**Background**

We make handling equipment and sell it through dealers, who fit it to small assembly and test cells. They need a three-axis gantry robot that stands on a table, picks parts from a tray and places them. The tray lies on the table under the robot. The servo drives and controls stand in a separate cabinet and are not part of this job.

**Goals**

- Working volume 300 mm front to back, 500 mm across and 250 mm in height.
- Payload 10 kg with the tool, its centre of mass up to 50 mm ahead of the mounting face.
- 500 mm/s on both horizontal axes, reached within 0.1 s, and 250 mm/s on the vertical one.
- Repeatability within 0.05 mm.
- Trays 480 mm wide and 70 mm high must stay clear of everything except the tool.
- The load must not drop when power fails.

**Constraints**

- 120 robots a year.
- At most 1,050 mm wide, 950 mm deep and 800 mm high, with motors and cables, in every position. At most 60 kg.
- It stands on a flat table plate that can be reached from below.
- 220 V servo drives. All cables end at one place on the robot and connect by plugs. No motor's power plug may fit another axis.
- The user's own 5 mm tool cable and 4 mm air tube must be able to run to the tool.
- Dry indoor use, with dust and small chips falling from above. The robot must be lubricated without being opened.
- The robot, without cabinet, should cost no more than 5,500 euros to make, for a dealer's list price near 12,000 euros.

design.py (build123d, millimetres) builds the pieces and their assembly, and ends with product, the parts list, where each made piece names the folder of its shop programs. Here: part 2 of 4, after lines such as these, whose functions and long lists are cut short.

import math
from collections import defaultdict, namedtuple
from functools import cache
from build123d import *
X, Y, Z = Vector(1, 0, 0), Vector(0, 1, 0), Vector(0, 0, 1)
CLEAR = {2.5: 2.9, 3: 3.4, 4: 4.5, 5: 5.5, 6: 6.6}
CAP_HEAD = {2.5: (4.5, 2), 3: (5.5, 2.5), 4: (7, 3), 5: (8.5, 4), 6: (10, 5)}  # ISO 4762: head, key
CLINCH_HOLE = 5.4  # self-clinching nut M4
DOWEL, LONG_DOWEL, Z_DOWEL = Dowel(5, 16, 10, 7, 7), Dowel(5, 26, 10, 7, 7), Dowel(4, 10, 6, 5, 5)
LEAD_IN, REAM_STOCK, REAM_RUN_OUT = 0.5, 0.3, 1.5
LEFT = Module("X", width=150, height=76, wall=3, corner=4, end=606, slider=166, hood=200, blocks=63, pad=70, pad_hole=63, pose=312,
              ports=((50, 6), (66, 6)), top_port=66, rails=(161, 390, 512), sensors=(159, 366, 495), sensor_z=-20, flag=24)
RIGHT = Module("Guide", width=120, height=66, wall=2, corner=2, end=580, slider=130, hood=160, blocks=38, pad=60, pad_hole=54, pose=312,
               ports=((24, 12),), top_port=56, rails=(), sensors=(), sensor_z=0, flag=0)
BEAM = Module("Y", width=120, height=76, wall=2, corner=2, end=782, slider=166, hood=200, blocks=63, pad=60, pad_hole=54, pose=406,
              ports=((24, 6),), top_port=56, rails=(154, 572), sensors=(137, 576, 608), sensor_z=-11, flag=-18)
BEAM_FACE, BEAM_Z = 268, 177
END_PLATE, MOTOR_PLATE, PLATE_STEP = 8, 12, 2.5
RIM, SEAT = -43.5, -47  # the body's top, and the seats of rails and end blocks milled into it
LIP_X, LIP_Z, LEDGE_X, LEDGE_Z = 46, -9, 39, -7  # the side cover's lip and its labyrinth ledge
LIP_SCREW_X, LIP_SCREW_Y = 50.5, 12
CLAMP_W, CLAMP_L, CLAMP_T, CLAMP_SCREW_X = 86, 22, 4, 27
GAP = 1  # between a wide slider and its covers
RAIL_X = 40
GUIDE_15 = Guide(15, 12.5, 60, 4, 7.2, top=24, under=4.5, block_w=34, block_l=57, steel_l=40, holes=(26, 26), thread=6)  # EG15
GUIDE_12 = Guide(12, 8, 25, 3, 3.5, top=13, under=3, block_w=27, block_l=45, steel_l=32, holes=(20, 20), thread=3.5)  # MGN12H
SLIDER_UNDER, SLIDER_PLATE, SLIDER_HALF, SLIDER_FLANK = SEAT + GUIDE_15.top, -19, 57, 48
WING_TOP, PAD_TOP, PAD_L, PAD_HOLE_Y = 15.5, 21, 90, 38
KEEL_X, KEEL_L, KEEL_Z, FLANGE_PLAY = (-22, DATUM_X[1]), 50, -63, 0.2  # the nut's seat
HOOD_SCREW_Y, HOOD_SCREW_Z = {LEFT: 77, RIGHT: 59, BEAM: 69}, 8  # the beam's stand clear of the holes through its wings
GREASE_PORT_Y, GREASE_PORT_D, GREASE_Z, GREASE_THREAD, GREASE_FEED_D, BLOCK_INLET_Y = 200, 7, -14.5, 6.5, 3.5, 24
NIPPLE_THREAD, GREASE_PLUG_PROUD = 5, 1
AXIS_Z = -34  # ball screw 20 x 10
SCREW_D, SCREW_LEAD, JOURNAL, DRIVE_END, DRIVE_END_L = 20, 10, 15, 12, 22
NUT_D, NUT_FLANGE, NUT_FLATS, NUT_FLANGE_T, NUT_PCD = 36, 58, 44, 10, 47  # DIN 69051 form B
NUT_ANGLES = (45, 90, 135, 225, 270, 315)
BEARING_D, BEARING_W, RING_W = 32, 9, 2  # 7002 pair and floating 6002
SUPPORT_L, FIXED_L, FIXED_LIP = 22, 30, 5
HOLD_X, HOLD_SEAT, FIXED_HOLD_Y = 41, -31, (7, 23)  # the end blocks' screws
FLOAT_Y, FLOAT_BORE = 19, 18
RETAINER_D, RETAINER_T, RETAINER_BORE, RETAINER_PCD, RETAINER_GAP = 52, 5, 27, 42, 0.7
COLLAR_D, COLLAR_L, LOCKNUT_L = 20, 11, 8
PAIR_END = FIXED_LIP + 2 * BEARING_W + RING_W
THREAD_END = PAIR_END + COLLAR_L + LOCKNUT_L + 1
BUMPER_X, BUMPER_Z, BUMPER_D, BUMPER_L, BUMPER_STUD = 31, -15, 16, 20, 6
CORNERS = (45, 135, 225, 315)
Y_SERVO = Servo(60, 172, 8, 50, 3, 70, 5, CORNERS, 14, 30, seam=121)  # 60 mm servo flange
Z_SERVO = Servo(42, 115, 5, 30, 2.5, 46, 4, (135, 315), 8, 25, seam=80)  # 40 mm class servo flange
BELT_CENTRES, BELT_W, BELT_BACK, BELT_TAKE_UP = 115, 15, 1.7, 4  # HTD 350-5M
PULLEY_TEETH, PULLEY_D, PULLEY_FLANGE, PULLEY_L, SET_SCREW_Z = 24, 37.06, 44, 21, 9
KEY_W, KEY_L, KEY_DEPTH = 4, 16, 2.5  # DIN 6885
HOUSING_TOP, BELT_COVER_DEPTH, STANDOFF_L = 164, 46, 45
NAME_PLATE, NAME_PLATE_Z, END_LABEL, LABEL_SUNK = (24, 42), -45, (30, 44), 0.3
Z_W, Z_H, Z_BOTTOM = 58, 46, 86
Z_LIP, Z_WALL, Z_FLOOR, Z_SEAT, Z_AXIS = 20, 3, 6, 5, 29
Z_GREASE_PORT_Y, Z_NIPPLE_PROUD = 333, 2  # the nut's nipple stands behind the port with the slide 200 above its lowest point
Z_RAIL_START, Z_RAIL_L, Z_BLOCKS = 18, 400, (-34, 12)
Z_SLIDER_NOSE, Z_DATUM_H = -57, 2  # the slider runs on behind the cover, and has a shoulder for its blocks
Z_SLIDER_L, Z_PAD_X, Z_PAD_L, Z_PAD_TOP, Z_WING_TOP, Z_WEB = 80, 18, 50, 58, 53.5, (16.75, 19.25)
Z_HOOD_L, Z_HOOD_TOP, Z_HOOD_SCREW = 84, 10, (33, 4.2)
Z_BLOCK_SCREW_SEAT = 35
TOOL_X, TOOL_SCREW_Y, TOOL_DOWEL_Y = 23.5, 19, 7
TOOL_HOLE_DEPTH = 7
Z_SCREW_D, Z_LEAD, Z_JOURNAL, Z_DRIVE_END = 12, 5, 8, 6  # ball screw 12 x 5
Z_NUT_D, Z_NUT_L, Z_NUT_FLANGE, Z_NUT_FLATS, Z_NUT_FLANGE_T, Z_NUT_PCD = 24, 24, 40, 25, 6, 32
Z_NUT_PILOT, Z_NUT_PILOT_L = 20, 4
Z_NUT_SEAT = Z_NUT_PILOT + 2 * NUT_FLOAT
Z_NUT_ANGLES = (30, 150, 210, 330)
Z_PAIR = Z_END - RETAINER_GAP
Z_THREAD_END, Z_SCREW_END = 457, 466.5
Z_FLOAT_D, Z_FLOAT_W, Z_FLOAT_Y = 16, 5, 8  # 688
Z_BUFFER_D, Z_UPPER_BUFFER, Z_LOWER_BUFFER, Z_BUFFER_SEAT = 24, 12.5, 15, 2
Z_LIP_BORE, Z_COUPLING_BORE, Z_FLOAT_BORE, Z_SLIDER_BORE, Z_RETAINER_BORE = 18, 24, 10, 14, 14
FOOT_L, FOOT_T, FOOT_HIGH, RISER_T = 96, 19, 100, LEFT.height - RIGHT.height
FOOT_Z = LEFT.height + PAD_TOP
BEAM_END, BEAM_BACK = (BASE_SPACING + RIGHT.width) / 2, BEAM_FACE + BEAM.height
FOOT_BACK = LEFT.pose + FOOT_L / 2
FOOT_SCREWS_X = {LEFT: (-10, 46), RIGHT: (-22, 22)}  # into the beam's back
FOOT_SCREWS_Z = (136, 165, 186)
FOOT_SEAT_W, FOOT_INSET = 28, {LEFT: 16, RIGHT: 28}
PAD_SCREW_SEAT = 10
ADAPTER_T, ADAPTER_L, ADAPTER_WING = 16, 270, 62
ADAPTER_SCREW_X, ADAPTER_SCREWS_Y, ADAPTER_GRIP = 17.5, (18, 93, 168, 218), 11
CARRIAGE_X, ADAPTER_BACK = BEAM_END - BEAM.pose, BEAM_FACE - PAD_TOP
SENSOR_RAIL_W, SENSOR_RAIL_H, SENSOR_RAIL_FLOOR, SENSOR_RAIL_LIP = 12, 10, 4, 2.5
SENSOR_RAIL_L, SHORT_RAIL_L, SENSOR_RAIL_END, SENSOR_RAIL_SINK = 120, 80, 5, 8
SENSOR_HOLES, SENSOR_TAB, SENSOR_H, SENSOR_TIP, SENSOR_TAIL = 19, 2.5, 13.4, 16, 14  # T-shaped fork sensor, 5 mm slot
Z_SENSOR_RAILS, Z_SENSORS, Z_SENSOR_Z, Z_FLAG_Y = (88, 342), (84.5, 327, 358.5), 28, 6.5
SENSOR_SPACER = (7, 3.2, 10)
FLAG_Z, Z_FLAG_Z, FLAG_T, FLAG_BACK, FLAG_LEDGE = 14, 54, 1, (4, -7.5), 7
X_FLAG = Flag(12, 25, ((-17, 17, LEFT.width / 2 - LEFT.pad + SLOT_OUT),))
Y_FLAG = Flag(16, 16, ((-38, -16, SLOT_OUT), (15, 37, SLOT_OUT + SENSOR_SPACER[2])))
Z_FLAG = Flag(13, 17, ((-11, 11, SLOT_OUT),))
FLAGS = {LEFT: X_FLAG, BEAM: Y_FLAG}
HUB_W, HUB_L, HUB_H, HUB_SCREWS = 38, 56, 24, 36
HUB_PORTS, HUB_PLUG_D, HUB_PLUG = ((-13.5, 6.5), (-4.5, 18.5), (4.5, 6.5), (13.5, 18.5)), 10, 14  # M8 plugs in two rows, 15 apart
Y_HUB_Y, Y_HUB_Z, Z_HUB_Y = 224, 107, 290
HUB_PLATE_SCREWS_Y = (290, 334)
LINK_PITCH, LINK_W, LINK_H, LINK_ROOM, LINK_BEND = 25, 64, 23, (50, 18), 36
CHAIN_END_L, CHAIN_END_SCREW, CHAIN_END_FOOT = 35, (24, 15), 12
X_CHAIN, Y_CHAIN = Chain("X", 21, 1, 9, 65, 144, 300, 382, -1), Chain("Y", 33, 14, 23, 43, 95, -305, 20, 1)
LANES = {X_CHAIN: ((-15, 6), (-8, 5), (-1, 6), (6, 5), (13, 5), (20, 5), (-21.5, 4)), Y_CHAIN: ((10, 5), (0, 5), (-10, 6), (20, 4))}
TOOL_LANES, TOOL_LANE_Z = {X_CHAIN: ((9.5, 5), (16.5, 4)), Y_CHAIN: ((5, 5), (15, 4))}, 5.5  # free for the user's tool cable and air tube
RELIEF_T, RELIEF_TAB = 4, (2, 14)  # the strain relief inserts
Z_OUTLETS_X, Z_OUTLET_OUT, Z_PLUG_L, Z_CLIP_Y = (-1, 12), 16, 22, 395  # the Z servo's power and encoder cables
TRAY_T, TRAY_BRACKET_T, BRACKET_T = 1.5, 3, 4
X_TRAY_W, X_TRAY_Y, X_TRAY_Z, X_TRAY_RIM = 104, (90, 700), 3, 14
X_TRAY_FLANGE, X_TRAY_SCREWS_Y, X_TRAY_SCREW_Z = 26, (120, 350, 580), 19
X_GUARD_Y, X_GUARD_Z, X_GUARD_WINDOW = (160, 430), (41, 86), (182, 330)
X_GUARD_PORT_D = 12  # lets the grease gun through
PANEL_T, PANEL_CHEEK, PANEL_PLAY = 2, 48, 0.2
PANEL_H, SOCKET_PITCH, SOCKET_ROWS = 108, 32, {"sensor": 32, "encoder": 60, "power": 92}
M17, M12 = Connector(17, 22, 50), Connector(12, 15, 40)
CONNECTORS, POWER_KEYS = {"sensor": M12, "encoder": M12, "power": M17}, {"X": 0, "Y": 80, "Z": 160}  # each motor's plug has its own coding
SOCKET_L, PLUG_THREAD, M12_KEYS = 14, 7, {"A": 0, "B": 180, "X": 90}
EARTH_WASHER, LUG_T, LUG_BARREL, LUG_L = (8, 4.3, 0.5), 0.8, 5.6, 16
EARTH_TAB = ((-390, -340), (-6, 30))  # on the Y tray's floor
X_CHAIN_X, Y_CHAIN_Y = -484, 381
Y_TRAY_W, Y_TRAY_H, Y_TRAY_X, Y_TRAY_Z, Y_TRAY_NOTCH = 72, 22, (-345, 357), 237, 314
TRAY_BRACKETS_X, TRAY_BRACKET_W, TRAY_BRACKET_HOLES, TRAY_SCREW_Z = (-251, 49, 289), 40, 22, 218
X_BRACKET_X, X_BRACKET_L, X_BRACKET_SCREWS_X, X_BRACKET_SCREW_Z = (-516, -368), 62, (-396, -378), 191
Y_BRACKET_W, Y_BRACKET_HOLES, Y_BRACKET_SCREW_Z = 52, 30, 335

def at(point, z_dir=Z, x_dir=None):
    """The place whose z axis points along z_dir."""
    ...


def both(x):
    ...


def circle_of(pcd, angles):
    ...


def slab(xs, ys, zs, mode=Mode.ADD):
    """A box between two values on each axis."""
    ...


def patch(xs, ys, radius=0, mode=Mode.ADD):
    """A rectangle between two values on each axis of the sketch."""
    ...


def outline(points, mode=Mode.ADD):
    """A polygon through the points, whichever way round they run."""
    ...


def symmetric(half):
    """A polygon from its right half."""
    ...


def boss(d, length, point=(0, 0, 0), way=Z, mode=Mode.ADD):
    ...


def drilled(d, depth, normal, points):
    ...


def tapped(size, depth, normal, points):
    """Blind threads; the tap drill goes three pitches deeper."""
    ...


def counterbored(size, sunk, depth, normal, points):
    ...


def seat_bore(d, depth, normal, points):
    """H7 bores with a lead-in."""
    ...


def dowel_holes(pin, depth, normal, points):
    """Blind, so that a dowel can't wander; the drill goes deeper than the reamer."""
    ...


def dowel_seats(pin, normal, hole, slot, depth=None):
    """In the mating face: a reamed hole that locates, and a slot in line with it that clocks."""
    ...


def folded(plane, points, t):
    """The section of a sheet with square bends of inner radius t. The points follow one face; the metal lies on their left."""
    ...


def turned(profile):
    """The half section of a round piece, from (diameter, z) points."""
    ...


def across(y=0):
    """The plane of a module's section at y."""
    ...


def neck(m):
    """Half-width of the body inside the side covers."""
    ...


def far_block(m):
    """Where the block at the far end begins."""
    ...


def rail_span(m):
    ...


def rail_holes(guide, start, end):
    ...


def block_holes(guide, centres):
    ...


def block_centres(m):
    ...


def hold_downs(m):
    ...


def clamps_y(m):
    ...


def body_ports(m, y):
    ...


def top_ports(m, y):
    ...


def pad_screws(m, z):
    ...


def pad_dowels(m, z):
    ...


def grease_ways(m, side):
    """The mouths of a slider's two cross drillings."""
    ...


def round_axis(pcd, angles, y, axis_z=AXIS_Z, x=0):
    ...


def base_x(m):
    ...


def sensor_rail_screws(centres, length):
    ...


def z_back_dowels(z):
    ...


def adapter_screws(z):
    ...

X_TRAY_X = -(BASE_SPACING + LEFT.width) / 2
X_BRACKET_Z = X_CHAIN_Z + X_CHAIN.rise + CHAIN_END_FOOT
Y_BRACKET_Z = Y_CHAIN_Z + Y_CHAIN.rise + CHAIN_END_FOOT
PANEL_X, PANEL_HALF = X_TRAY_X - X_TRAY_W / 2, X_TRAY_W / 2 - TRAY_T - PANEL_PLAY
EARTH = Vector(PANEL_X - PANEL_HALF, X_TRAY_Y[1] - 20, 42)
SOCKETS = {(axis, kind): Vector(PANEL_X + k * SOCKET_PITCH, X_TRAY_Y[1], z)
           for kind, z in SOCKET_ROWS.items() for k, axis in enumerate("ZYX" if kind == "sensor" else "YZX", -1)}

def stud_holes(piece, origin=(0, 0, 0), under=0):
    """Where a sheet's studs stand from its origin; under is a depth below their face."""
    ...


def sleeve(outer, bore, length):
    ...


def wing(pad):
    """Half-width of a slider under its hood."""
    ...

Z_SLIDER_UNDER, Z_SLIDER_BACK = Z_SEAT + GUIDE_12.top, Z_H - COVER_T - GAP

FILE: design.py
def make_z_slider():
    """Its two pads are the tool face: four M5 and four 5 H7, all blind."""
    half, out = Z_SLIDER_L / 2, wing(Z_W / 2)
    with BuildPart() as part:
        with BuildSketch(across()):
            symmetric([(Z_WEB[1], Z_SLIDER_UNDER), (Z_WEB[1], Z_H + GAP), (out, Z_H + GAP), (out, Z_WING_TOP),
                       (Z_WEB[0], Z_WING_TOP), (Z_WEB[0], Z_SLIDER_BACK)])
        extrude(amount=half, both=True)
        slab(both(Z_WEB[1]), (Z_SLIDER_NOSE, -half), (Z_SLIDER_UNDER, Z_SLIDER_BACK))
        slab((-Z_WEB[1], -GUIDE_12.block_w / 2), (Z_SLIDER_NOSE, half), (Z_SLIDER_UNDER - Z_DATUM_H, Z_SLIDER_UNDER))
        for s in both(1):
            slab((s * Z_PAD_X, s * Z_W / 2), both(Z_PAD_L / 2), (Z_H + GAP, Z_PAD_TOP))
            tapped(3, 6, X * s, [(s * out, y, Z_H + Z_HOOD_SCREW[1]) for y in both(Z_HOOD_SCREW[0])])
        tapped(5, TOOL_HOLE_DEPTH, Z, [(x, y, Z_PAD_TOP) for x in both(TOOL_X) for y in both(TOOL_SCREW_Y)])
        dowel_holes(DOWEL, TOOL_HOLE_DEPTH, Z, [(x, y, Z_PAD_TOP) for x in both(TOOL_X) for y in both(TOOL_DOWEL_Y)])
        holes = block_holes(GUIDE_12, [(0, y) for y in Z_BLOCKS])
        counterbored(3, Z_SLIDER_BACK - Z_BLOCK_SCREW_SEAT, Z_SLIDER_BACK - Z_SLIDER_UNDER, Z, [(x, y, Z_SLIDER_BACK) for x, y in holes])
        drilled(Z_SLIDER_BORE, half - Z_SLIDER_NOSE, Y, [(0, half, Z_AXIS)])
        seat_bore(Z_NUT_SEAT, Z_NUT_PILOT_L + LEAD_IN, Y, [(0, half, Z_AXIS)])
        tapped(3, 7, Y, round_axis(Z_NUT_PCD, Z_NUT_ANGLES, half, Z_AXIS))
        tapped(3, 6, -X, [(-Z_W / 2, Z_FLAG_Y + y, Z_FLAG_Z) for y in both(Z_FLAG.holes / 2)])
    return part.part


# ================================================================ made pieces between the modules
FOOT_UPRIGHT, FOOT_SEAT_Z = BEAM_BACK - LEFT.pose, BEAM_Z - neck(BEAM) - FOOT_Z


def beam_foot(m):
    """An angle on the slider's pads: the beam stands on its seat and is screwed to its upright."""
    with BuildPart() as foot:
        slab(both(m.pad), both(FOOT_L / 2), (0, FOOT_T))
        slab(both(m.pad - FOOT_INSET[m]), (FOOT_UPRIGHT, FOOT_L / 2), (0, FOOT_HIGH))
        slab(both(m.pad), (FOOT_UPRIGHT - FOOT_SEAT_W, FOOT_L / 2), (0, FOOT_SEAT_Z))
        counterbored(6, FOOT_T - PAD_SCREW_SEAT, FOOT_T, Z, [p for p in pad_screws(m, FOOT_T) if p[1] < 0])
        drilled(CLEAR[6], FOOT_SEAT_Z, -Z, [p for p in pad_screws(m, 0) if p[1] > 0])
        drilled(CLEAR[6], FOOT_L / 2 - FOOT_UPRIGHT, Y, [(x, FOOT_L / 2, z - FOOT_Z) for x in FOOT_SCREWS_X[m] for z in FOOT_SCREWS_Z])
        dowel_seats(DOWEL, -Z, *pad_dowels(m, 0))
        if m is LEFT:
            tapped(4, 8, Y, [(x - base_x(m), FOOT_L / 2, X_BRACKET_SCREW_Z - FOOT_Z) for x in X_BRACKET_SCREWS_X])
            tapped(4, 8, -X, [(-m.pad, y - m.pose, Y_HUB_Z - FOOT_Z) for y in HUB_PLATE_SCREWS_Y])
    return foot.part


def make_left_foot():
    return beam_foot(LEFT)


def make_right_foot():
    return beam_foot(RIGHT)


RISER_RELIEF = 2


def make_riser():
    """Makes up the height of the lower guide base; relieved between its two seats."""
    with BuildPart() as riser:
        slab(both(RIGHT.pad), both(FOOT_L / 2), (0, RISER_T))
        slab(both(LIP_X), both(FOOT_L / 2), (RISER_T - RISER_RELIEF, RISER_T), Mode.SUBTRACT)
        drilled(CLEAR[6], RISER_T, Z, pad_screws(RIGHT, RISER_T))
        dowel_seats(LONG_DOWEL, -Z, *pad_dowels(RIGHT, 0), RISER_T)
    return riser.part


ADAPTER_MID = BEAM_Z - Z_BOTTOM
ADAPTER_DOWELS = [(0, ADAPTER_MID + x, -ADAPTER_T) for x, _, _ in pad_dowels(BEAM, 0)]


def make_adapter_plate():
    """Backs the Z body, and reaches the Y slider's pads with two wings. In the Z module's frame."""
    with BuildPart() as plate:
        with BuildSketch() as shape:
            patch(both(Z_W / 2), (0, ADAPTER_L))
            patch(both(PAD_L / 2), (ADAPTER_MID - ADAPTER_WING, ADAPTER_MID + ADAPTER_WING))
            roots = shape.vertices().filter_by(lambda v: abs(v.X) < PAD_L / 2 - 1 and 1 < v.Y < ADAPTER_L - 1)
            tips = [v for v in shape.vertices() if v not in roots]
            fillet(tips, 2)
            fillet([shape.vertices().sort_by_distance(v)[0] for v in roots], 6.5)
        extrude(amount=-ADAPTER_T)
        counterbored(6, ADAPTER_T - PAD_SCREW_SEAT, ADAPTER_T, Z, [(y, ADAPTER_MID + x, 0) for x, y, _ in pad_screws(BEAM, 0)])
        dowel_seats(DOWEL, -Z, *ADAPTER_DOWELS)
        dowel_seats(Z_DOWEL, Z, *z_back_dowels(0))
        counterbored(4, ADAPTER_T - ADAPTER_GRIP, ADAPTER_T, -Z, adapter_screws(-ADAPTER_T))
        tapped(4, 8, -Z, [(x, Y_BRACKET_SCREW_Z - Z_BOTTOM, -ADAPTER_T) for x in both(Y_BRACKET_HOLES / 2)])
    return plate.part


def sensor_rail_section():
    with BuildSketch(across(), mode=Mode.PRIVATE) as section:
        lip = SENSOR_RAIL_H - SENSOR_RAIL_LIP
        symmetric([(SENSOR_RAIL_W / 2, 0), (SENSOR_RAIL_W / 2, SENSOR_RAIL_H), (1.8, SENSOR_RAIL_H), (1.8, lip), (3.6, lip), (3.6, SENSOR_RAIL_FLOOR)])
        fillet(section.vertices(), 0.4)
    return section.sketch


def sensor_rail(length):
    """The sensors slide along its slot to set the working length."""
    with BuildPart() as rail:
        extrude(sensor_rail_section(), length / 2, both=True)
        with Locations(*((0, y, SENSOR_RAIL_H) for y in sensor_rail_screws([0], length))):
            CounterBoreHole(CLEAR[3] / 2, SENSOR_RAIL_SINK / 2, SENSOR_RAIL_H - SENSOR_RAIL_FLOOR, SENSOR_RAIL_H)
    return rail.part


def make_sensor_rail():
    return sensor_rail(SENSOR_RAIL_L)


def make_short_sensor_rail():
    return sensor_rail(SHORT_RAIL_L)


def flag(f):
    """Screwed to a pad's side; its blades run through the sensors' forks."""
    back, knee, first, last = [(0, z) for z in FLAG_BACK], FLAG_BACK[1], f.blades[0][0], f.blades[-1][1]
    with BuildPart() as part:
        extrude(folded(across(first), [*back, (FLAG_LEDGE, knee)], FLAG_T), last - first, dir=Y)
        for start, end, reach in f.blades:
            extrude(folded(across(start), [*back, (reach - FLAG_T / 2, knee), (reach - FLAG_T / 2, -f.drop)], FLAG_T), end - start, dir=Y)
        drilled(CLEAR[3], FLAG_T, X, [(FLAG_T, y, 0) for y in both(f.holes / 2)])
    return part.part


def make_x_flag():
    return flag(X_FLAG)


def make_y_flag():
    return flag(Y_FLAG)


def make_z_flag():
    return flag(Z_FLAG)


def make_connector_panel():
    """Its cheeks are welded into the X tray's rear end, and take the push on the plugs"""
    half, bottom = PANEL_HALF, X_TRAY_Z + 2 * TRAY_T
    with BuildPart() as panel:
        extrude(folded(Plane.XY.offset(bottom), [(half, -PANEL_CHEEK), (half, 0), (-half, 0), (-half, -PANEL_CHEEK)], PANEL_T), PANEL_H - bottom)
        with BuildSketch(Plane.YZ):
            outline([(-PANEL_CHEEK, X_TRAY_FLANGE + 6), (-14, PANEL_H), (-PANEL_CHEEK, PANEL_H)])
        extrude(amount=half, both=True, mode=Mode.SUBTRACT)
        for (_, kind), point in SOCKETS.items():
            drilled(CONNECTORS[kind].thread + 0.3, PANEL_T, Y, [(point.X - PANEL_X, 0, point.Z)])
        drilled(CLINCH_HOLE, PANEL_T, -X, [EARTH - (PANEL_X, X_TRAY_Y[1], 0)])
    return panel.part


def make_x_tray():
    """The X chain's channel. Its outer wall rises to a guard rail; x = 0 lies on the base."""
    (front, rear), floor = X_TRAY_Y, X_TRAY_Z + TRAY_T
    with BuildPart() as tray:
        extrude(folded(across(front), [(-X_TRAY_W, X_TRAY_RIM), (-X_TRAY_W, X_TRAY_Z), (0, X_TRAY_Z), (0, X_TRAY_FLANGE)], TRAY_T), rear - front, dir=Y)
        with BuildSketch(Plane.YZ.offset(-X_TRAY_W)) as guard:
            patch(X_GUARD_Y, (X_TRAY_RIM, X_GUARD_Z[1]))
            fillet(guard.vertices().group_by(Axis.Y)[-1], 10)
            patch(X_GUARD_WINDOW, (X_TRAY_RIM + 1, X_GUARD_Z[0]), 4, Mode.SUBTRACT)
        extrude(amount=TRAY_T)
        drilled(X_GUARD_PORT_D, TRAY_T, -X, [(-X_TRAY_W, GREASE_PORT_Y, LEFT.height + GREASE_Z)])
        drilled(CLINCH_HOLE, TRAY_T, X, stud_holes("X tray", (X_TRAY_X, 0, 0)))
        drilled(CLEAR[4], TRAY_T, X, [(0, y, X_TRAY_SCREW_Z) for y in X_TRAY_SCREWS_Y])
        drilled(CLINCH_HOLE, TRAY_T, Z, [(X_CHAIN_X - X_TRAY_X + x, X_CHAIN.fixed_pin + CHAIN_END_SCREW[0], floor) for x in both(CHAIN_END_SCREW[1])])
    return tray.part


def make_y_tray():
    """The Y chain's channel, behind the beam's top edge."""
    (left, right), half = Y_TRAY_X, Y_TRAY_W / 2
    with BuildPart() as tray:
        extrude(folded(Plane.YZ.offset(left), [(-half, Y_TRAY_H), (-half, 0), (half, 0), (half, Y_TRAY_H)], TRAY_T), right - left)
        with BuildSketch(across(half)):
            outline([(right - 26, Y_TRAY_H), (right, Y_TRAY_H), (right, 10)])
            patch((Y_TRAY_NOTCH - 3, Y_TRAY_NOTCH + 3), (9, Y_TRAY_H + 5), 2)
        extrude(amount=TRAY_T, mode=Mode.SUBTRACT)
        with BuildSketch():
            patch(*EARTH_TAB, 3)
        extrude(amount=TRAY_T)
        drilled(CLINCH_HOLE, TRAY_T, Z, stud_holes("Y tray", (0, Y_CHAIN_Y, Y_TRAY_Z)))
        drilled(CLINCH_HOLE, TRAY_T, Z, [(Y_CHAIN.fixed_pin - CHAIN_END_SCREW[0], y, TRAY_T) for y in both(CHAIN_END_SCREW[1])])
    return tray.part


def make_tray_bracket():
    """Spot welded under the Y tray"""
    with BuildPart() as bracket:
        extrude(folded(Plane.YZ, [(Y_TRAY_W - 4, 0), (0, 0), (0, -30)], TRAY_BRACKET_T), TRAY_BRACKET_W / 2, both=True)
        drilled(CLEAR[4] + 0.5, TRAY_BRACKET_T, Y, [(x, TRAY_BRACKET_T, TRAY_SCREW_Z - Y_TRAY_Z) for x in both(TRAY_BRACKET_HOLES / 2)])
    return bracket.part


def make_x_chain_bracket():
    """From the left foot's back out over the chain's moving end"""
    left, right = (x - X_CHAIN_X for x in X_BRACKET_X)
    with BuildPart() as bracket:
        extrude(folded(Plane.YZ.offset(left), [(0, 26), (0, 0), (X_BRACKET_L, 0)], BRACKET_T), right - left)
        drilled(CLEAR[4], BRACKET_T, Y, [(x - X_CHAIN_X, BRACKET_T, X_BRACKET_SCREW_Z - X_BRACKET_Z) for x in X_BRACKET_SCREWS_X])
        drilled(CLINCH_HOLE, BRACKET_T, Z, stud_holes("X chain bracket", (X_CHAIN_X, FOOT_BACK, X_BRACKET_Z)))
        drilled(CLINCH_HOLE, BRACKET_T, Z, [(x, X_CHAIN.moving_pin + CHAIN_END_SCREW[0] - FOOT_BACK, BRACKET_T) for x in both(CHAIN_END_SCREW[1])])
    return bracket.part


def make_y_chain_bracket():
    """From the adapter's back over the beam to the chain's moving end; the Z sensor hub sits on it."""
    chain = Y_CHAIN_Y - ADAPTER_BACK
    with BuildPart() as bracket:
        extrude(folded(Plane.YZ, [(chain + LINK_W / 2 + 2, BRACKET_T), (0, BRACKET_T), (0, -40)], BRACKET_T), Y_BRACKET_W / 2, both=True)
        drilled(CLEAR[4], BRACKET_T, Y, [(x, BRACKET_T, Y_BRACKET_SCREW_Z - Y_BRACKET_Z) for x in both(Y_BRACKET_HOLES / 2)])
        drilled(CLINCH_HOLE, BRACKET_T, Z, [(Y_CHAIN.moving_pin - CHAIN_END_SCREW[0] - CARRIAGE_X, chain + y, BRACKET_T) for y in both(CHAIN_END_SCREW[1])])
        drilled(CLINCH_HOLE, BRACKET_T, -Z, stud_holes("Y chain bracket", (CARRIAGE_X, ADAPTER_BACK, Y_BRACKET_Z)))
        drilled(CLINCH_HOLE, BRACKET_T, Z, [(x, Z_HUB_Y - ADAPTER_BACK, BRACKET_T) for x in both(HUB_SCREWS / 2)])
    return bracket.part


def make_hub_plate():
    """Holds the Y sensor hub ahead of the left foot."""
    with BuildPart() as plate:
        with BuildSketch():
            patch((-HUB_L / 2, HUB_PLATE_SCREWS_Y[1] - Y_HUB_Y + 8), both(9), 3)
        extrude(amount=BRACKET_T)
        drilled(CLINCH_HOLE, BRACKET_T, Z, [(x, 0, BRACKET_T) for x in both(HUB_SCREWS / 2)])
        drilled(CLEAR[4], BRACKET_T, Z, [(y - Y_HUB_Y, 0, BRACKET_T) for y in HUB_PLATE_SCREWS_Y])
    return plate.part


def rail_section(guide, play=0.0):
    half, top, notch = guide.width / 2 + play, guide.height, guide.height / 8
    with BuildSketch(across(), mode=Mode.PRIVATE) as section:
        symmetric([(half, 0), (half, top - 4 * notch), (half - notch, top - 3 * notch), (half - notch, top - 2.5 * notch),
                   (half, top - 1.5 * notch), (half, top + play)])
    return section.sketch


def make_rail(guide, start, end):
    length = end - start
    with BuildPart() as rail:
        extrude(rail_section(guide), length, dir=Y)
        counterbored(guide.screw, guide.height - guide.head_seat, guide.height, Z, [(0, y, guide.height) for y in rail_holes(guide, 0, length)])
    return rail.part


def make_guide_block(guide):
    with BuildPart() as block:
        slab(both(guide.block_w / 2), both(guide.steel_l / 2), (guide.under, guide.top))
        slab(both(guide.block_w / 2 - 0.5), both(guide.block_l / 2), (guide.under, guide.top - 0.5))  # ball returns and wipers
        if guide is GUIDE_15:
            boss(7, 0.5, (0, BLOCK_INLET_Y, guide.top - 0.5))  # top grease inlet with its O-ring
            drilled(2, 4, Z, [(0, BLOCK_INLET_Y, guide.top)])
        extrude(rail_section(guide, 0.03), guide.block_l, both=True, mode=Mode.SUBTRACT)
        drilled(guide.screw, guide.thread, Z, [(x, y, guide.top) for x, y in block_holes(guide, [(0, 0)])])
    return block.part


def ball_screw(d, journal, groove, clip, float_y, float_w, shoulder, thread_end, drive_end, end, keyway=False):
    """Rolled screw with machined ends; z is the module's y. The ball track is left undrawn"""
    start = float_y - clip - 2
    with BuildPart() as screw:
        revolve(turned([(0, start), (journal - 1, start), (journal, start + LEAD_IN), (journal, float_y - clip - 0.1), (groove, float_y - clip - 0.1),
                        (groove, float_y), (journal, float_y), (journal, float_y + float_w), (d, float_y + float_w), (d, shoulder),
                        (journal, shoulder), (journal, thread_end - LEAD_IN), (journal - 1, thread_end), (drive_end, thread_end),
                        (drive_end, end - LEAD_IN), (drive_end - 1, end), (0, end)]), Axis.Z)
        if keyway:
            with BuildSketch(Plane((drive_end / 2, 0, (thread_end + end) / 2), Z, X)):
                SlotOverall(KEY_L, KEY_W)
            extrude(amount=-KEY_DEPTH, mode=Mode.SUBTRACT)
    return screw.part


def make_ball_screw(m):
    end = far_block(m) + THREAD_END
    return ball_screw(SCREW_D, JOURNAL, 14.3, 1, FLOAT_Y, BEARING_W, far_block(m) + FIXED_LIP, end, DRIVE_END, end + DRIVE_END_L, m is BEAM)


def make_z_ball_screw():
    return ball_screw(Z_SCREW_D, Z_JOURNAL, 7.6, 0.8, Z_FLOAT_Y, Z_FLOAT_W, Z_PAIR, Z_THREAD_END, Z_DRIVE_END, Z_SCREW_END)


def ball_nut(screw, barrels, flange, flats, flange_t, pcd, angles, size):
    """The flange seats on z = 0; flats gives its size along x and y, and each barrel is a diameter, from and to."""
    with BuildPart(mode=Mode.PRIVATE) as nut:
        with BuildSketch():
            Circle(flange / 2)
            Rectangle(*flats, mode=Mode.INTERSECT)
            with Locations(*circle_of(pcd, angles)):
                Circle(CLEAR[size] / 2, mode=Mode.SUBTRACT)
        extrude(amount=flange_t)
        for d, start, end in barrels:
            boss(d - 0.04, end - start, (0, 0, start))
        Hole(screw / 2 + 0.05)
    return nut.part


def make_ball_nut():
    inlet = LEFT.blocks - BLOCK_INLET_Y - (LEFT.slider / 2 - NUT_FLANGE_T)
    with BuildPart() as nut:
        add(ball_nut(SCREW_D, [(NUT_D, -KEEL_L, 0)], NUT_FLANGE, (NUT_FLATS, NUT_FLANGE + 1), NUT_FLANGE_T, NUT_PCD, NUT_ANGLES, 6))
        drilled(3, NUT_D / 2, -Y, [(0, -NUT_D / 2, inlet)])  # grease inlet, under the slider's way
    return nut.part


def make_z_ball_nut():
    barrels = [(Z_NUT_PILOT, -Z_NUT_PILOT_L, 0), (Z_NUT_D, 0, Z_NUT_L)]
    with BuildPart() as nut:
        add(ball_nut(Z_SCREW_D, barrels, Z_NUT_FLANGE, (Z_NUT_FLANGE + 1, Z_NUT_FLATS), Z_NUT_FLANGE_T, Z_NUT_PCD, Z_NUT_ANGLES, 3))
        # The grease nipple sits in the flange's edge and faces the port in the Z body
        boss(5, Z_NIPPLE_PROUD + 1, (Z_NUT_FLANGE / 2 - 1, 0, Z_NUT_FLANGE_T / 2), X)
        drilled(2, Z_NUT_FLANGE / 2, X, [(Z_NUT_FLANGE / 2 + Z_NIPPLE_PROUD, 0, Z_NUT_FLANGE_T / 2)])
    return nut.part


def make_grease_nipple():
    with BuildPart() as nipple:
        with BuildSketch():
            RegularPolygon(3.5, 6, major_radius=False)
        extrude(amount=3)
        boss(6, NIPPLE_THREAD, way=-Z)
        with Locations((0, 0, 3)):
            CounterSinkHole(1, 2.5, counter_sink_angle=120)
    return nipple.part


def make_inner_ring(bore, outside, width):
    return sleeve(bore + 0.32 * (outside - bore), bore, width)


def make_outer_ring(bore, outside, width):
    """With the balls and seals drawn as one recessed web"""
    land, web = outside - 0.22 * (outside - bore), bore + 0.32 * (outside - bore) + 0.06
    with BuildPart() as ring:
        revolve(turned([(outside, 0), (outside, width), (land, width), (land, width - 0.3), (web, width - 0.3), (web, 0.3), (land, 0.3), (land, 0)]), Axis.Z)
    return ring.part


def make_locknut(thread, outside, flats, length):
    with BuildPart() as nut:
        with BuildSketch():
            Circle(outside / 2)
            Rectangle(flats, flats, mode=Mode.INTERSECT)
            Circle(thread / 2, mode=Mode.SUBTRACT)
        extrude(amount=length)
    return nut.part


def make_circlip(groove, outside, thickness, lug):
    """DIN 471; lug is the height of its two eyes."""
    with BuildPart() as clip:
        with BuildSketch():
            Circle(groove / 2 + lug)
            patch((0, outside), both(lug + 0.5), mode=Mode.INTERSECT)
            Circle(outside / 2)
            Circle(groove / 2, mode=Mode.SUBTRACT)
            patch((0, outside), both(1), mode=Mode.SUBTRACT)
        extrude(amount=thickness)
    return clip.part


def make_bumper():
    with BuildPart() as bumper:
        revolve(turned([(0, -BUMPER_STUD), (4, -BUMPER_STUD), (4, 0), (BUMPER_D, 0), (BUMPER_D, BUMPER_L - 4), (BUMPER_D - 3, BUMPER_L), (0, BUMPER_L)]), Axis.Z)
    return bumper.part


def make_z_buffer(bore, length):
    return sleeve(Z_BUFFER_D - 0.2, bore, length)


def servo_section(s, z, side, scallop):
    """A servo's housing, fluted at the corners where the driver passes."""
    with BuildSketch(Plane.XY.offset(z), mode=Mode.PRIVATE) as section:
        RectangleRounded(side, side, s.frame / 20)
        for x, y in circle_of(s.pcd, s.angles):
            patch((x - math.copysign(scallop, x), 2 * x), (y - math.copysign(scallop, y), 2 * y), scallop, Mode.SUBTRACT)
    return section.sketch


def rotor_profile(s, play=0.0):
    """Shaft, magnet drum and the stub that carries the encoder."""
    drum, rear = s.frame / 2 + 10 * play, 12 - s.seam
    return [(0, s.shaft_l), (s.shaft + play - 1, s.shaft_l), (s.shaft + play, s.shaft_l - LEAD_IN), (s.shaft + play, play - 18), (drum, play - 18),
            (drum, rear + 14 - play), (8 + play, rear + 14 - play), (8 + play, rear - play), (0, rear - play)]


POWER_OUTLET, ENCODER_OUTLET = (-11, 16), (26, 16)  # behind the seam, and height
ENCODER_PLUG, ENCODER_SOCKET, ENCODER_SCREW_X, ENCODER_PLUG_GRIP = 28, ((-5, -7), (5, -7), (5, 4), (2, 7), (-5, 7)), 10, 4
Z_SOCKETS = (-14, 14)  # power and encoder, behind the seam


def on_servo(s, behind, x=0):
    """A socket's place on a servo's +y side."""
    return at((x, s.frame / 2, -s.seam - behind), Y)


def encoder_screws(s, z):
    return [(on_servo(s, ENCODER_OUTLET[0]) * Pos(x, 0, z)).position for x in both(ENCODER_SCREW_X)]


def encoder_key(s):
    """The outline of a servo's encoder socket. The Y servo's is mirrored, so that neither plug fits the other axis."""
    return [(-x, y) for x, y in ENCODER_SOCKET] if s is Y_SERVO else ENCODER_SOCKET


def make_servo(s):
    """The X or Y servo: flange on z = 0, ribbed housing, encoder cover, and the two sockets on +y."""
    half, scallop = s.frame / 2, CAP_HEAD[s.screw][0] / 2 + 1
    with BuildPart() as servo:
        with BuildSketch():
            RectangleRounded(s.frame, s.frame, 4)
        extrude(amount=-s.flange)
        extrude(servo_section(s, 0, s.frame - 2, scallop), 4 - s.length)
        extrude(servo_section(s, 0, s.frame, scallop), 4 - s.seam)
        extrude(servo_section(s, -s.seam, s.frame, scallop), s.seam + 4 - s.length)
        slab(both(0.3 * s.frame), both(half - 4), (-s.length, 4 - s.length))
        for x in both(half):
            for y in (-11, 0, 11):
                slab((x - 1, x + 1), (y - 2, y + 2), (8 - s.seam, -s.flange - 4), Mode.SUBTRACT)
        boss(s.pilot - 0.02, s.pilot_l)
        slab(both(NAME_PLATE[0] / 2), (half - LABEL_SUNK, half), [NAME_PLATE_Z + z for z in both(NAME_PLATE[1] / 2)], Mode.SUBTRACT)
        slab(both(END_LABEL[0] / 2), both(END_LABEL[1] / 2), (-s.length, LABEL_SUNK - s.length), Mode.SUBTRACT)
        boss(M17.thread, PLUG_THREAD, on_servo(s, POWER_OUTLET[0]).position, Y)
        with BuildSketch(on_servo(s, ENCODER_OUTLET[0])):
            outline(encoder_key(s))
        extrude(amount=ENCODER_PLUG_GRIP)
        drilled(2.5, 5, Y, encoder_screws(s, 0))
        drilled(CLEAR[s.screw], s.flange, Z, [(x, y, 0) for x, y in circle_of(s.pcd, s.angles)])
        revolve(turned(rotor_profile(s, 0.1)), Axis.Z, mode=Mode.SUBTRACT)
    return servo.part


def make_z_servo():
    s = Z_SERVO
    with BuildPart() as servo:
        with BuildSketch():
            RectangleRounded(s.frame, s.frame, 2)
        extrude(amount=-s.flange)
        extrude(servo_section(s._replace(angles=CORNERS), 0, s.frame, 4), 4 - s.seam)
        extrude(servo_section(s, -s.seam, s.frame, 2.5), 4)
        boss(s.pilot - 0.02, s.pilot_l)
        boss(M12.thread, PLUG_THREAD, on_servo(s, Z_SOCKETS[0], Z_OUTLETS_X[0]).position, Y)  # power and brake socket
        drilled(CLEAR[s.screw], s.flange, Z, [(x, y, 0) for x, y in circle_of(s.pcd, s.angles)])
        revolve(turned(rotor_profile(s, 0.1)), Axis.Z, mode=Mode.SUBTRACT)
    return servo.part


def make_z_encoder():
    s = Z_SERVO
    with BuildPart() as cap:
        extrude(servo_section(s, -s.seam, s.frame, 2.5), s.seam - s.length)
        boss(M12.thread, PLUG_THREAD, on_servo(s, Z_SOCKETS[1], Z_OUTLETS_X[1]).position, Y)  # socket
    return cap.part


def make_motor_plug(c, length):
    with BuildPart() as plug:
        revolve(turned([(0, PLUG_THREAD), (c.thread, PLUG_THREAD), (c.thread, 0), (c.outside, 0), (c.outside, length), (0, length)]), Axis.Z)
        fillet(plug.edges().sort_by(Axis.Z)[-1], 2)
    return plug.part


def make_encoder_plug(s):
    with BuildPart() as plug:
        with BuildSketch():
            RectangleRounded(ENCODER_PLUG, ENCODER_PLUG, 3)
        extrude(amount=ENCODER_OUTLET[1])
        with BuildSketch():
            outline(encoder_key(s))
            offset(amount=0.1)
        extrude(amount=ENCODER_PLUG_GRIP + 0.5, mode=Mode.SUBTRACT)
        counterbored(2.5, ENCODER_OUTLET[1] - ENCODER_PLUG_GRIP, ENCODER_OUTLET[1], Z, [(x, 0, ENCODER_OUTLET[1]) for x in both(ENCODER_SCREW_X)])
    return plug.part


def make_rotor(s):
    with BuildPart() as rotor:
        revolve(turned(rotor_profile(s)), Axis.Z)
        if s is Y_SERVO:
            with BuildSketch(Plane((0, 0, s.shaft_l - 11), Z, X)):
                SlotOverall(18, 5)  # the motor's own key
            extrude(amount=s.shaft / 2 + 2)
    return rotor.part


def jaws(c, z, angles):
    """A coupling's jaws: sectors of 60 degrees."""
    with BuildSketch(Plane.XY.offset(z), mode=Mode.PRIVATE) as section:
        for a in angles:
            outline([*circle_of(1, (a - 30,)), *circle_of(2 * c.d, (a - 30, a + 30)), *circle_of(1, (a + 30,))])
        Circle(c.d / 2, mode=Mode.INTERSECT)
        Circle(0.31 * c.d, mode=Mode.SUBTRACT)
    return section.sketch


def make_coupling_hub(c, bore):
    with BuildPart() as hub:
        boss(c.d, c.hub)
        extrude(jaws(c, c.hub, (45, 225)), c.jaws - 1)
        Hole(bore / 2)
        slab((0, c.d), both(0.5), (0, c.hub), Mode.SUBTRACT)  # the clamp's slit
        boss(CAP_HEAD[c.screw][0] + 0.5, c.d, (c.screw_x, c.seat, c.hub / 2), Y, Mode.SUBTRACT)
        boss(CLEAR[c.screw], c.d, (c.screw_x, 0, c.hub / 2), Y, Mode.SUBTRACT)
        boss(c.screw, c.d, (c.screw_x, 0, c.hub / 2), -Y, Mode.SUBTRACT)
    return hub.part


def make_spider(c):
    with BuildPart() as spider:
        boss(c.d - 0.5, c.jaws)
        Hole(0.26 * c.d)
        extrude(jaws(c, 0, CORNERS), c.jaws, mode=Mode.SUBTRACT)
    return spider.part


def make_pulley(bore, key_w, key_top, flanged):
    """Only the motor's pulley has flanges, so the belt slides onto the other one."""
    rim = (PULLEY_L - BELT_W) / 2 - 1
    with BuildPart() as pulley:
        with BuildSketch():
            Circle(PULLEY_D / 2)
            with PolarLocations(PULLEY_D / 2 - 0.55, PULLEY_TEETH):
                Circle(1.6, mode=Mode.SUBTRACT)
        extrude(amount=PULLEY_L)
        if flanged:
            boss(PULLEY_FLANGE, rim)
            boss(PULLEY_FLANGE, rim, (0, 0, PULLEY_L - rim))
        Hole(bore / 2)
        slab((0, key_top + 0.3), both(key_w / 2), (0, PULLEY_L), Mode.SUBTRACT)
        boss(4, PULLEY_D, (0, 0, SET_SCREW_Z), X, Mode.SUBTRACT)
    return pulley.part


def make_belt():
    """Toothed all round; the teeth are drawn on the free spans only"""
    with BuildPart() as belt:
        with BuildSketch():
            SlotCenterToCenter(BELT_CENTRES, PULLEY_D + 2 * BELT_BACK)
            SlotCenterToCenter(BELT_CENTRES, PULLEY_D + 0.04, mode=Mode.SUBTRACT)
            with GridLocations(5, PULLEY_D - 1, 18, 2):
                Circle(1.5)
        extrude(amount=BELT_W / 2, both=True)
    return belt.part

def make_key():
    with BuildPart() as key:
        with BuildSketch():
            SlotOverall(KEY_L, KEY_W)
        extrude(amount=KEY_W)
    return key.part


def make_standoff():
    with BuildPart() as post:
        with BuildSketch():
            RegularPolygon(3.5, 6, major_radius=False)
        extrude(amount=STANDOFF_L)
        boss(4, 8, way=-Z)
        drilled(4, 10, Z, [(0, 0, STANDOFF_L)])
    return post.part


def make_sensor():
    """Tabs on z = 0, the fork toward +x, the plug toward -x."""
    with BuildPart() as sensor:
        with BuildSketch():
            SlotOverall(26, 7, rotation=90)
        extrude(amount=SENSOR_TAB)
        slab((-6, SENSOR_TIP), both(3.2), (0, SENSOR_H))
        slab((SENSOR_TIP - 9, SENSOR_TIP), both(4), (SENSOR_H / 2 - 2.5, SENSOR_H / 2 + 2.5), Mode.SUBTRACT)
        slab((-SENSOR_TAIL, -6), both(2.5), (0.5, SENSOR_H - 0.5))
        drilled(CLEAR[3], SENSOR_TAB, Z, [(0, y, SENSOR_TAB) for y in both(SENSOR_HOLES / 2)])
    return sensor.part


def make_sensor_spacer():
    return sleeve(*SENSOR_SPACER)


def make_slot_nut():
    with BuildPart() as nut:
        slab(both(3.1), both(13), (-3, 0))
        drilled(3, 3, Z, [(0, y, 0) for y in both(SENSOR_HOLES / 2)])
    return nut.part


def make_sensor_hub():
    """A passive junction box: three keyed sensor plugs and the trunk's plug on its +y end."""
    with BuildPart() as hub:
        slab(both(HUB_W / 2), both(HUB_L / 2), (0, HUB_H))
        chamfer(hub.edges().filter_by(Axis.Z).group_by(Axis.Y)[0], 10)
        fillet(hub.edges().group_by(Axis.Z)[-1].sort_by(Axis.Y)[:-1], 4)
        for x, z in HUB_PORTS:
            boss(HUB_PLUG_D, HUB_PLUG, (x, HUB_L / 2, z), Y)
        counterbored(4, HUB_H - 10, HUB_H, Z, [(0, y, HUB_H) for y in both(HUB_SCREWS / 2)])
    return hub.part


def chain_part(pins, eyes):
    """A link from x = 0 to one pitch, with pins behind and eyes ahead; it bends toward +z only. Without one of them it is an end bracket.
    Its lid unclips, so that leads are laid in with their plugs on; it is drawn in one with the link"""
    half, room, ear, play = LINK_H / 2, LINK_ROOM[0] / 2, 9, 0.15
    mid, taper = (room + LINK_W / 2) / 2, LINK_H / 2 * math.tan(math.radians(LINK_BEND / 2))
    back = [(play + taper, half), (play, 0), (play, -half)] if pins else [(8, half), (LINK_PITCH - CHAIN_END_L, -4), (LINK_PITCH - CHAIN_END_L, -half)]
    ahead = [(LINK_PITCH - play, -half), (LINK_PITCH - play, 0), (LINK_PITCH - play - taper, half)] if eyes else [(CHAIN_END_L, -half), (CHAIN_END_L, -4), (17, half)]
    with BuildPart() as link:
        with BuildSketch(Plane.XZ):
            outline(back + ahead)
        extrude(amount=LINK_W / 2, both=True)
        slab(both(2 * LINK_PITCH), both(room), (-LINK_ROOM[1] / 2, LINK_ROOM[1] / 2 if pins and eyes else half), Mode.SUBTRACT)
        for s in both(1):
            if pins:
                boss(2 * (ear + play), 5, (0, s * (mid - 0.05), 0), Y * s, Mode.SUBTRACT)
                boss(2 * ear - 0.2, mid - 0.05 - room, (0, s * room, 0), Y * s)
                boss(7, LINK_W / 2 - room, (0, s * room, 0), Y * s)
            if eyes:
                boss(2 * (ear + play), mid + 0.15 - room, (LINK_PITCH, s * (room - 0.1), 0), Y * s, Mode.SUBTRACT)
                boss(2 * ear, LINK_W / 2 - mid - 0.05, (LINK_PITCH, s * (mid + 0.05), 0), Y * s)
                boss(7.2, 8, (LINK_PITCH, s * room, 0), Y * s, Mode.SUBTRACT)
        if not (pins and eyes):
            screw = CHAIN_END_SCREW[0] if pins else LINK_PITCH - CHAIN_END_SCREW[0]
            slab((screw - 10, screw + 10), both(LINK_W / 2), (-CHAIN_END_FOOT, -half))
            slab((screw - 10, screw + 10), both(room), (-half, 4 - CHAIN_END_FOOT))
            slab([LINK_PITCH / 2 + x for x in both(RELIEF_T / 2 + 0.1)], both(room + RELIEF_TAB[0] + 0.2), both(RELIEF_TAB[1] / 2 + 0.1), Mode.SUBTRACT)
            drilled(CLEAR[4] + 0.5, 4, -Z, [(screw, y, -CHAIN_END_FOOT) for y in both(CHAIN_END_SCREW[1])])
    return link.part


def make_chain_link():
    return chain_part(True, True)


def make_chain_fixed_end():
    return chain_part(False, True)


def make_chain_moving_end():
    return chain_part(True, False)


def make_strain_relief(chain):
    """Its tabs snap into an end bracket's walls, and it grips the cables; the slits they are pushed in through are left out"""
    with BuildPart() as insert:
        with BuildSketch(Plane.YZ.offset(LINK_PITCH / 2)):
            patch(both(LINK_ROOM[0] / 2), (4 - CHAIN_END_FOOT, LINK_ROOM[1] / 2))
            Rectangle(LINK_ROOM[0] + 2 * RELIEF_TAB[0], RELIEF_TAB[1])
            for lane, d in LANES[chain]:
                with Locations((lane, 0)):
                    Circle(d / 2, mode=Mode.SUBTRACT)
            for lane, d in TOOL_LANES[chain]:
                with Locations((lane, TOOL_LANE_Z)):
                    Circle(d / 2, mode=Mode.SUBTRACT)
        extrude(amount=RELIEF_T / 2, both=True)
    return insert.part


def make_cable_clip():
    """Holds the Z servo's two cables to the module's back"""
    out = Z_SERVO.frame / 2 + Z_OUTLET_OUT - Z_AXIS
    with BuildPart() as clip:
        slab((-9, 20), both(12), (0, 1.5))
        slab((-6, 17), both(4), (0, out + 5))
        for x, d in zip(Z_OUTLETS_X, (6, 5)):
            drilled(d, 8, Y, [(x, 4, out)])
    return clip.part


def make_socket(c, key=0):
    """A bulkhead coupler: flange on z = 0, the cabinet's side on +z, its key turned to its coding. The contacts are left out"""
    mouth = c.thread - 4
    with BuildPart() as socket:
        revolve(turned([(0, 3), (mouth, 3), (mouth, 11), (c.thread, 11), (c.thread, 2), (c.thread + 5, 2), (c.thread + 5, 0), (c.thread, 0),
                        (c.thread, -SOCKET_L), (0, -SOCKET_L)]), Axis.Z)
        with PolarLocations(mouth / 2 - 0.5, 1, 90 + key), Locations((0, 0, 7)):
            Box(2, 2, 8)
    return socket.part


def make_socket_nut(c):
    with BuildPart() as nut:
        with BuildSketch():
            RegularPolygon(c.thread / 2 + 1.5, 6, major_radius=False)
            Circle(c.thread / 2, mode=Mode.SUBTRACT)
        extrude(amount=3)
    return nut.part


def make_plug(c):
    with BuildPart() as plug:
        revolve(turned([(0, PLUG_THREAD), (c.thread, PLUG_THREAD), (c.thread, 0), (c.outside, 0), (c.outside, 10), (c.outside - 2, 11),
                        (c.outside - 2, c.length - 12), (11, c.length), (0, c.length)]), Axis.Z)
    return plug.part


def make_earth_lug():
    """A crimped ring terminal; its lead leaves along +x."""
    with BuildPart() as lug:
        with BuildSketch():
            Circle(EARTH_WASHER[0] / 2)
            patch((0, LUG_L - 6), both(2.5))
            Circle(EARTH_WASHER[1] / 2, mode=Mode.SUBTRACT)
        extrude(amount=LUG_T)
        boss(LUG_BARREL, 9, (LUG_L, 0, LUG_BARREL / 2 + 0.2), -X)
    return lug.part


def make_tie_mount():
    with BuildPart() as mount:
        slab(both(10), both(10), (0, 1.5))
        slab(both(3), both(6), (0, 8))
        slab(both(3), both(4), (1.5, 6.5), Mode.SUBTRACT)
    return mount.part


def make_cable_tie():
    """Drawn tight round the motor's power cable, with its tail standing up."""
    with BuildPart() as tie:
        with BuildSketch(Plane.YZ):
            Circle(4)
            patch(both(2.5), (3, 8))
            patch(both(0.6), (3, 40))
            Circle(3, mode=Mode.SUBTRACT)
        extrude(amount=1.5, both=True)
    return tie.part


def socket_screw(head, key, top, size, length):
    """A screw from its head's profile; the shank points to -z."""
    with BuildPart() as screw:
        revolve(turned([(0, top), *head, (size, 0.4 - length), (size - 0.8, -length), (0, -length)]), Axis.Z)
        with BuildSketch(Plane.XY.offset(top)):
            RegularPolygon(key / 2, 6, major_radius=False)
        extrude(amount=-0.55 * key, mode=Mode.SUBTRACT)
    return screw.part


def make_cap_screw(size, length):
    d, key = CAP_HEAD[size]
    return socket_screw([(0.9 * d, size), (d, 0.9 * size), (d, 0), (size, 0)], key, size, size, length)


def make_button_screw(size, length):
    d, high = 1.9 * size, 0.55 * size
    return socket_screw([(0.5 * d, high), (0.85 * d, 0.55 * high), (d, 0.15 * high), (d, 0), (size, 0)], (size + 1) / 2, high, size, length)


def make_countersunk_screw(size, length):
    return socket_screw([(2.24 * size, 0), (size, -0.62 * size)], (size + 1) / 2, 0, size, length)


def make_set_screw(size, length):
    return socket_screw([(size, 0)], size / 2, 0, size, length)


def make_nut():
    with BuildPart() as nut:
        with BuildSketch():
            RegularPolygon(4, 6, major_radius=False)
        extrude(amount=4.7)
        boss(7, 6.2)  # holds the nylon ring
        Hole(2.5)
    return nut.part


def make_earth_washer():
    """Drawn pressed flat and without its teeth"""
    return sleeve(*EARTH_WASHER)


def make_washer():
    return sleeve(10, 5.3, 1)


def make_clinch_nut():
    with BuildPart() as nut:
        revolve(turned([(4, -0.9), (CLINCH_HOLE, -0.9), (CLINCH_HOLE, 0), (7.9, 0), (7.9, 2), (4, 2)]), Axis.Z)
    return nut.part


def make_dowel(size):
    with BuildPart() as pin:
        boss(size.d, size.length)
        chamfer(pin.edges().filter_by(GeomType.CIRCLE), size.d / 10)
    return pin.part


# ================================================================ where each copy goes, in the order of assembly
PLACES, BODIES, JOINS = defaultdict(list), defaultdict(list), []
LEFT_FRAME = Pos(base_x(LEFT), 0, LEFT.height)
RIGHT_FRAME = Pos(base_x(RIGHT), 0, RIGHT.height)
BEAM_FRAME = at((BEAM_END, BEAM_FACE, BEAM_Z), -Y, Z)
Z_FRAME = at((CARRIAGE_X, ADAPTER_BACK - ADAPTER_T, Z_BOTTOM), -Y, X)


def point_in(frame, point):
    return [round(v, 3) for v in (frame * Pos(*point)).position]


def way_in(frame, way):
    return [round(v, 4) for v in (frame * Pos(*way)).position - frame.position]


class Bench:
    """A sub-assembly. It notes each copy's place, the body it moves with, and its step; places are given in its own frame."""

    def __init__(self, name, body, frame=Location()):
        self.name, self.body, self.frame, self.steps = name, body, frame, []

    def copy(self, piece, place=Location(), body=None):
        PLACES[piece].append(self.frame * place)
        name = f"{piece}-{len(PLACES[piece])}"
        BODIES[body or self.body].append(name)
        return name

    def step(self, names, way=Z, travel=60, **words):
        way_words = {"from": way_in(self.frame, way), "travel": travel} if self.steps and not words else words
        self.steps.append({"put": names, **way_words})
        return names

    def put(self, piece, places=(Location(),), way=Z, travel=60, body=None, **words):
        return self.step([self.copy(piece, place, body) for place in places], way, travel, **words)

    def screws(self, piece, way, points, body=None, travel=60):
        return self.put(piece, [at(p, way) for p in points], way, travel, body)

    def bearing(self, kind, point, way, shaft, turning):
        """Both rings in one step; the inner one is tight on its journal."""
        inner, outer = self.copy(f"{kind} inner ring", at(point, Y), turning), self.copy(f"{kind} outer ring", at(point, Y))
        JOINS.append([inner, shaft, "press"])  # a light fit on a ground k5 journal, drawn at nominal size
        self.step([inner, outer], way, 80)

    def dowels(self, piece, way, points, host, body=None):
        """Driven into blind holes whose floors are the points. m6 in H7 is a drive fit, drawn at nominal size"""
        JOINS.extend([dowel, host, "press"] for dowel in self.screws(piece, way, points, body))

    def take(self, other, way=Z, travel=100):
        first = not any("put" in step for step in self.steps)
        self.steps.append({"group": other.name, "steps": other.steps})
        self.steps.append({"put": ["@" + other.name], **({} if first else {"from": way_in(self.frame, way), "travel": travel})})


def sensor_lift(frame, y):
    """How far a fork stands off its rail."""
    return SENSOR_SPACER[2] if frame is BEAM_FRAME and y == BEAM.sensors[0] else 0


def fit_sensors(bench, rail, length, rails_y, sensors_y, x, z):
    """Rails, slot nuts and fork sensors on the side wall at x."""
    s = math.copysign(1, x)
    out = X * s
    for centre in rails_y:
        mine = [y for y in sensors_y if abs(y - centre) < length / 2]
        aside = Bench(f"sensor set {len(PLACES['Fork sensor']) + 1}", bench.body, bench.frame)
        aside.put(rail, [at((x, centre, z), out, Z)])
        aside.put("Slot nut", [at((x + s * (SENSOR_RAIL_H - SENSOR_RAIL_LIP), y, z), out, Z) for y in mine], Y, length + 10)
        lift, holes = sensor_lift(bench.frame, mine[0]), [y + v for y in mine for v in both(SENSOR_HOLES / 2)]
        if lift:
            aside.screws("Sensor spacer", out, [(x + s * SENSOR_RAIL_H, y, z) for y in holes])
        aside.put("Fork sensor", [at((x + s * (SENSOR_RAIL_H + lift), y, z), out, Z) for y in mine], out)
        aside.screws(f"Button screw M3x{8 + lift}", out, [(x + s * (SENSOR_RAIL_H + lift + SENSOR_TAB), y, z) for y in holes])
        bench.take(aside, out, 1.5 if bench.frame is BEAM_FRAME and centre > BEAM.pose else 30)
    bench.screws("Button screw M3x10", out, [(x + s * SENSOR_RAIL_FLOOR, y, z) for y in sensor_rail_screws(rails_y, length)], travel=20)


def build_wide_module(m, name, fixed, moving, frame):
    """Guides, slider, screw, bearings and covers of a base or of the beam."""
    b, n, turning, far = Bench(name, fixed, frame), m.name, f"{m.name} screw", far_block(m)
    about = Rot(0, 0, 180)
    near_place, far_place = Pos(0, END_PLATE + SUPPORT_L, 0) * about, Pos(0, far, 0)
    b.put(f"{n} body")
    b.put(f"{n} rail", [Pos(x, rail_span(m)[0], SEAT) for x in both(RAIL_X)])
    b.screws("Cap screw M4x14", Z, [(x, y, SEAT + GUIDE_15.head_seat) for x in both(RAIL_X) for y in rail_holes(GUIDE_15, *rail_span(m))])
    b.put("Rail block 15", [Pos(x, m.pose + y, SEAT) * Rot(0, 0, 180 * (y > 0)) for x, y in block_centres(m)], -Y, m.pose + 120, moving)
    b.put(f"{n} slider", [Pos(0, m.pose, 0)], body=moving)
    b.screws("Cap screw M4x8", Z, [(x, m.pose + y, SLIDER_PLATE) for x, y in block_holes(GUIDE_15, block_centres(m))], moving)
    for side, piece, proud in ((-1, "Grease nipple", 0), (1, "Set screw M6x6 with thread lock", GREASE_PLUG_PROUD)):
        b.screws(piece, X * side, [(x + proud, m.pose + y, z) for x, y, z in grease_ways(m, side)], moving)
    b.dowels("Long dowel" if m is RIGHT else "Dowel", Z, [(x, m.pose, z) for x, _, z in pad_dowels(m, PAD_TOP - DOWEL.sunk)], f"{n} slider-1", moving)
    if m is RIGHT:
        b.put("Cover block", [near_place, far_place])
    else:
        flange = m.pose + m.slider / 2
        screw = b.copy(f"{n} ball screw", at((0, 0, AXIS_Z), Y), turning)
        b.step([screw, b.copy(f"{n} ball nut", at((0, flange - NUT_FLANGE_T, AXIS_Z), Y), moving)], Y, m.end)
        b.screws("Cap screw M6x20", Y, round_axis(NUT_PCD, NUT_ANGLES, flange), moving)
        b.put("Bearing block", [far_place], Y, 90)
        b.bearing("7002", (0, far + FIXED_LIP, AXIS_Z), Y, screw, turning)
        b.put("Spacer ring", [at((0, far + FIXED_LIP + BEARING_W, AXIS_Z), Y)], Y)
        b.put("Inner spacer", [at((0, far + FIXED_LIP + BEARING_W, AXIS_Z), Y)], Y, body=turning)
        b.bearing("7002", (0, far + PAIR_END - BEARING_W, AXIS_Z), Y, screw, turning)
        b.put("Retainer", [at((0, m.end + RETAINER_GAP, AXIS_Z), -Y)], Y)
        b.screws("Cap screw M4x14", Y, round_axis(RETAINER_PCD, CORNERS, m.end + RETAINER_GAP + RETAINER_T))
        b.put("Collar", [at((0, far + PAIR_END, AXIS_Z), Y)], Y, body=turning)
        b.put("Locknut M15", [at((0, far + PAIR_END + COLLAR_L, AXIS_Z), Y)], Y, body=turning)
        b.bearing("6002", (0, FLOAT_Y, AXIS_Z), -Y, screw, turning)
        JOINS.append([*b.put("Circlip 15", [at((0, FLOAT_Y, AXIS_Z), -Y)], -Y, body=turning), screw, "snap"])
        b.put("Support block", [near_place], -Y)
    b.screws("Cap screw M5x25", Z, [(x, y, HOLD_SEAT) for x, y in hold_downs(m)])
    b.screws("Bumper", Y, [(x, END_PLATE + SUPPORT_L, BUMPER_Z) for x in both(BUMPER_X)], travel=20)
    b.screws("Bumper", -Y, [(x, far, BUMPER_Z) for x in both(BUMPER_X)], travel=20)
    b.put(f"{n} end plate", way=-Y)
    b.screws("Cap screw M5x16 with thread lock", -Y, body_ports(m, 5))
    b.put(f"{n} side cover", way=X)
    b.put(f"{n} side cover", [Pos(0, END_PLATE + m.end, 0) * about], -X)
    b.screws("Button screw M4x16", -Y, top_ports(m, 0))
    if m is not LEFT:
        b.screws("Button screw M4x16", Z, [(x, y, 0) for x in both(LIP_SCREW_X) for y in (END_PLATE + LIP_SCREW_Y, m.end - LIP_SCREW_Y)])
    if m is RIGHT:
        b.put("Guide end plate", [Pos(0, m.end + END_PLATE, 0) * about], Y)
        b.screws("Cap screw M5x16 with thread lock", Y, body_ports(m, m.end + END_PLATE - 5))
        b.screws("Button screw M4x16", Y, top_ports(m, m.end + END_PLATE))
    else:
        b.put("X motor seat" if m is LEFT else "Y motor plate", [Pos(0, m.end, 0)], Y)
        b.screws("Cap screw M5x25", Y, body_ports(m, m.end + MOTOR_PLATE))
        b.screws("Cap screw M4x20", Y, top_ports(m, m.end + MOTOR_PLATE))
    b.put(f"{n} cover")
    b.put("Clamp bar", [Pos(0, y, 0) for y in clamps_y(m)])
    b.screws("Countersunk screw M4x12", Z, [(x, y, CLAMP_T) for x in both(CLAMP_SCREW_X) for y in clamps_y(m)])
    b.put(f"{n} hood", [Pos(0, m.pose, 0)], body=moving)
    for s in both(1):
        b.screws("Button screw M3x6 with thread lock", X * s, [(s * m.pad, m.pose + y, HOOD_SCREW_Z) for y in both(HOOD_SCREW_Y[m])], moving)
    if m.rails:
        fit_sensors(b, "Sensor rail", SENSOR_RAIL_L, m.rails, m.sensors, m.width / 2, m.sensor_z)
        b.put(f"{n} flag", [Pos(m.pad, m.pose + m.flag, FLAG_Z)], X, body=moving)
        b.screws("Button screw M3x6 with thread lock", X, [(m.pad + FLAG_T, m.pose + m.flag + y, FLAG_Z) for y in both(FLAGS[m].holes / 2)], moving)
    return b


def fit_inline_servo(b, axis, c, servo_place, coupling_y, axis_z):
    """The coupling is clamped to the servo first; its other hub is tightened through the window."""
    turning, clamp_screw = f"{axis} screw", f"Cap screw M{c.screw}x{c.screw_l}"
    screw_side, motor_side = at((0, coupling_y, axis_z), Y, -X), at((0, coupling_y + 2 * c.hub + c.jaws, axis_z), -Y, X)
    head = at((c.screw_x, c.seat, c.hub / 2), Y)
    drive = Bench(f"{axis} drive", b.body, b.frame)
    case = [drive.copy(piece, servo_place) for piece in ([f"{axis} servo"] + ["Z encoder"] * (axis == "Z"))]
    drive.step([*case, drive.copy(f"{axis} rotor", servo_place, turning)])
    drive.step([drive.copy(f"{axis} motor hub", motor_side, turning), drive.copy(f"{axis} spider", screw_side * Pos(0, 0, c.hub), turning),
                drive.copy(f"{axis} screw hub", screw_side, turning)], -Y)
    drive.put(clamp_screw, [motor_side * head], body=turning)
    b.take(drive, Y)
    b.put(clamp_screw, [screw_side * head], body=turning)
    JOINS.extend([[f"{axis} motor hub-1", f"{axis} rotor-1", "clamp"], [f"{axis} screw hub-1", f"{axis} ball screw-1", "clamp"]])
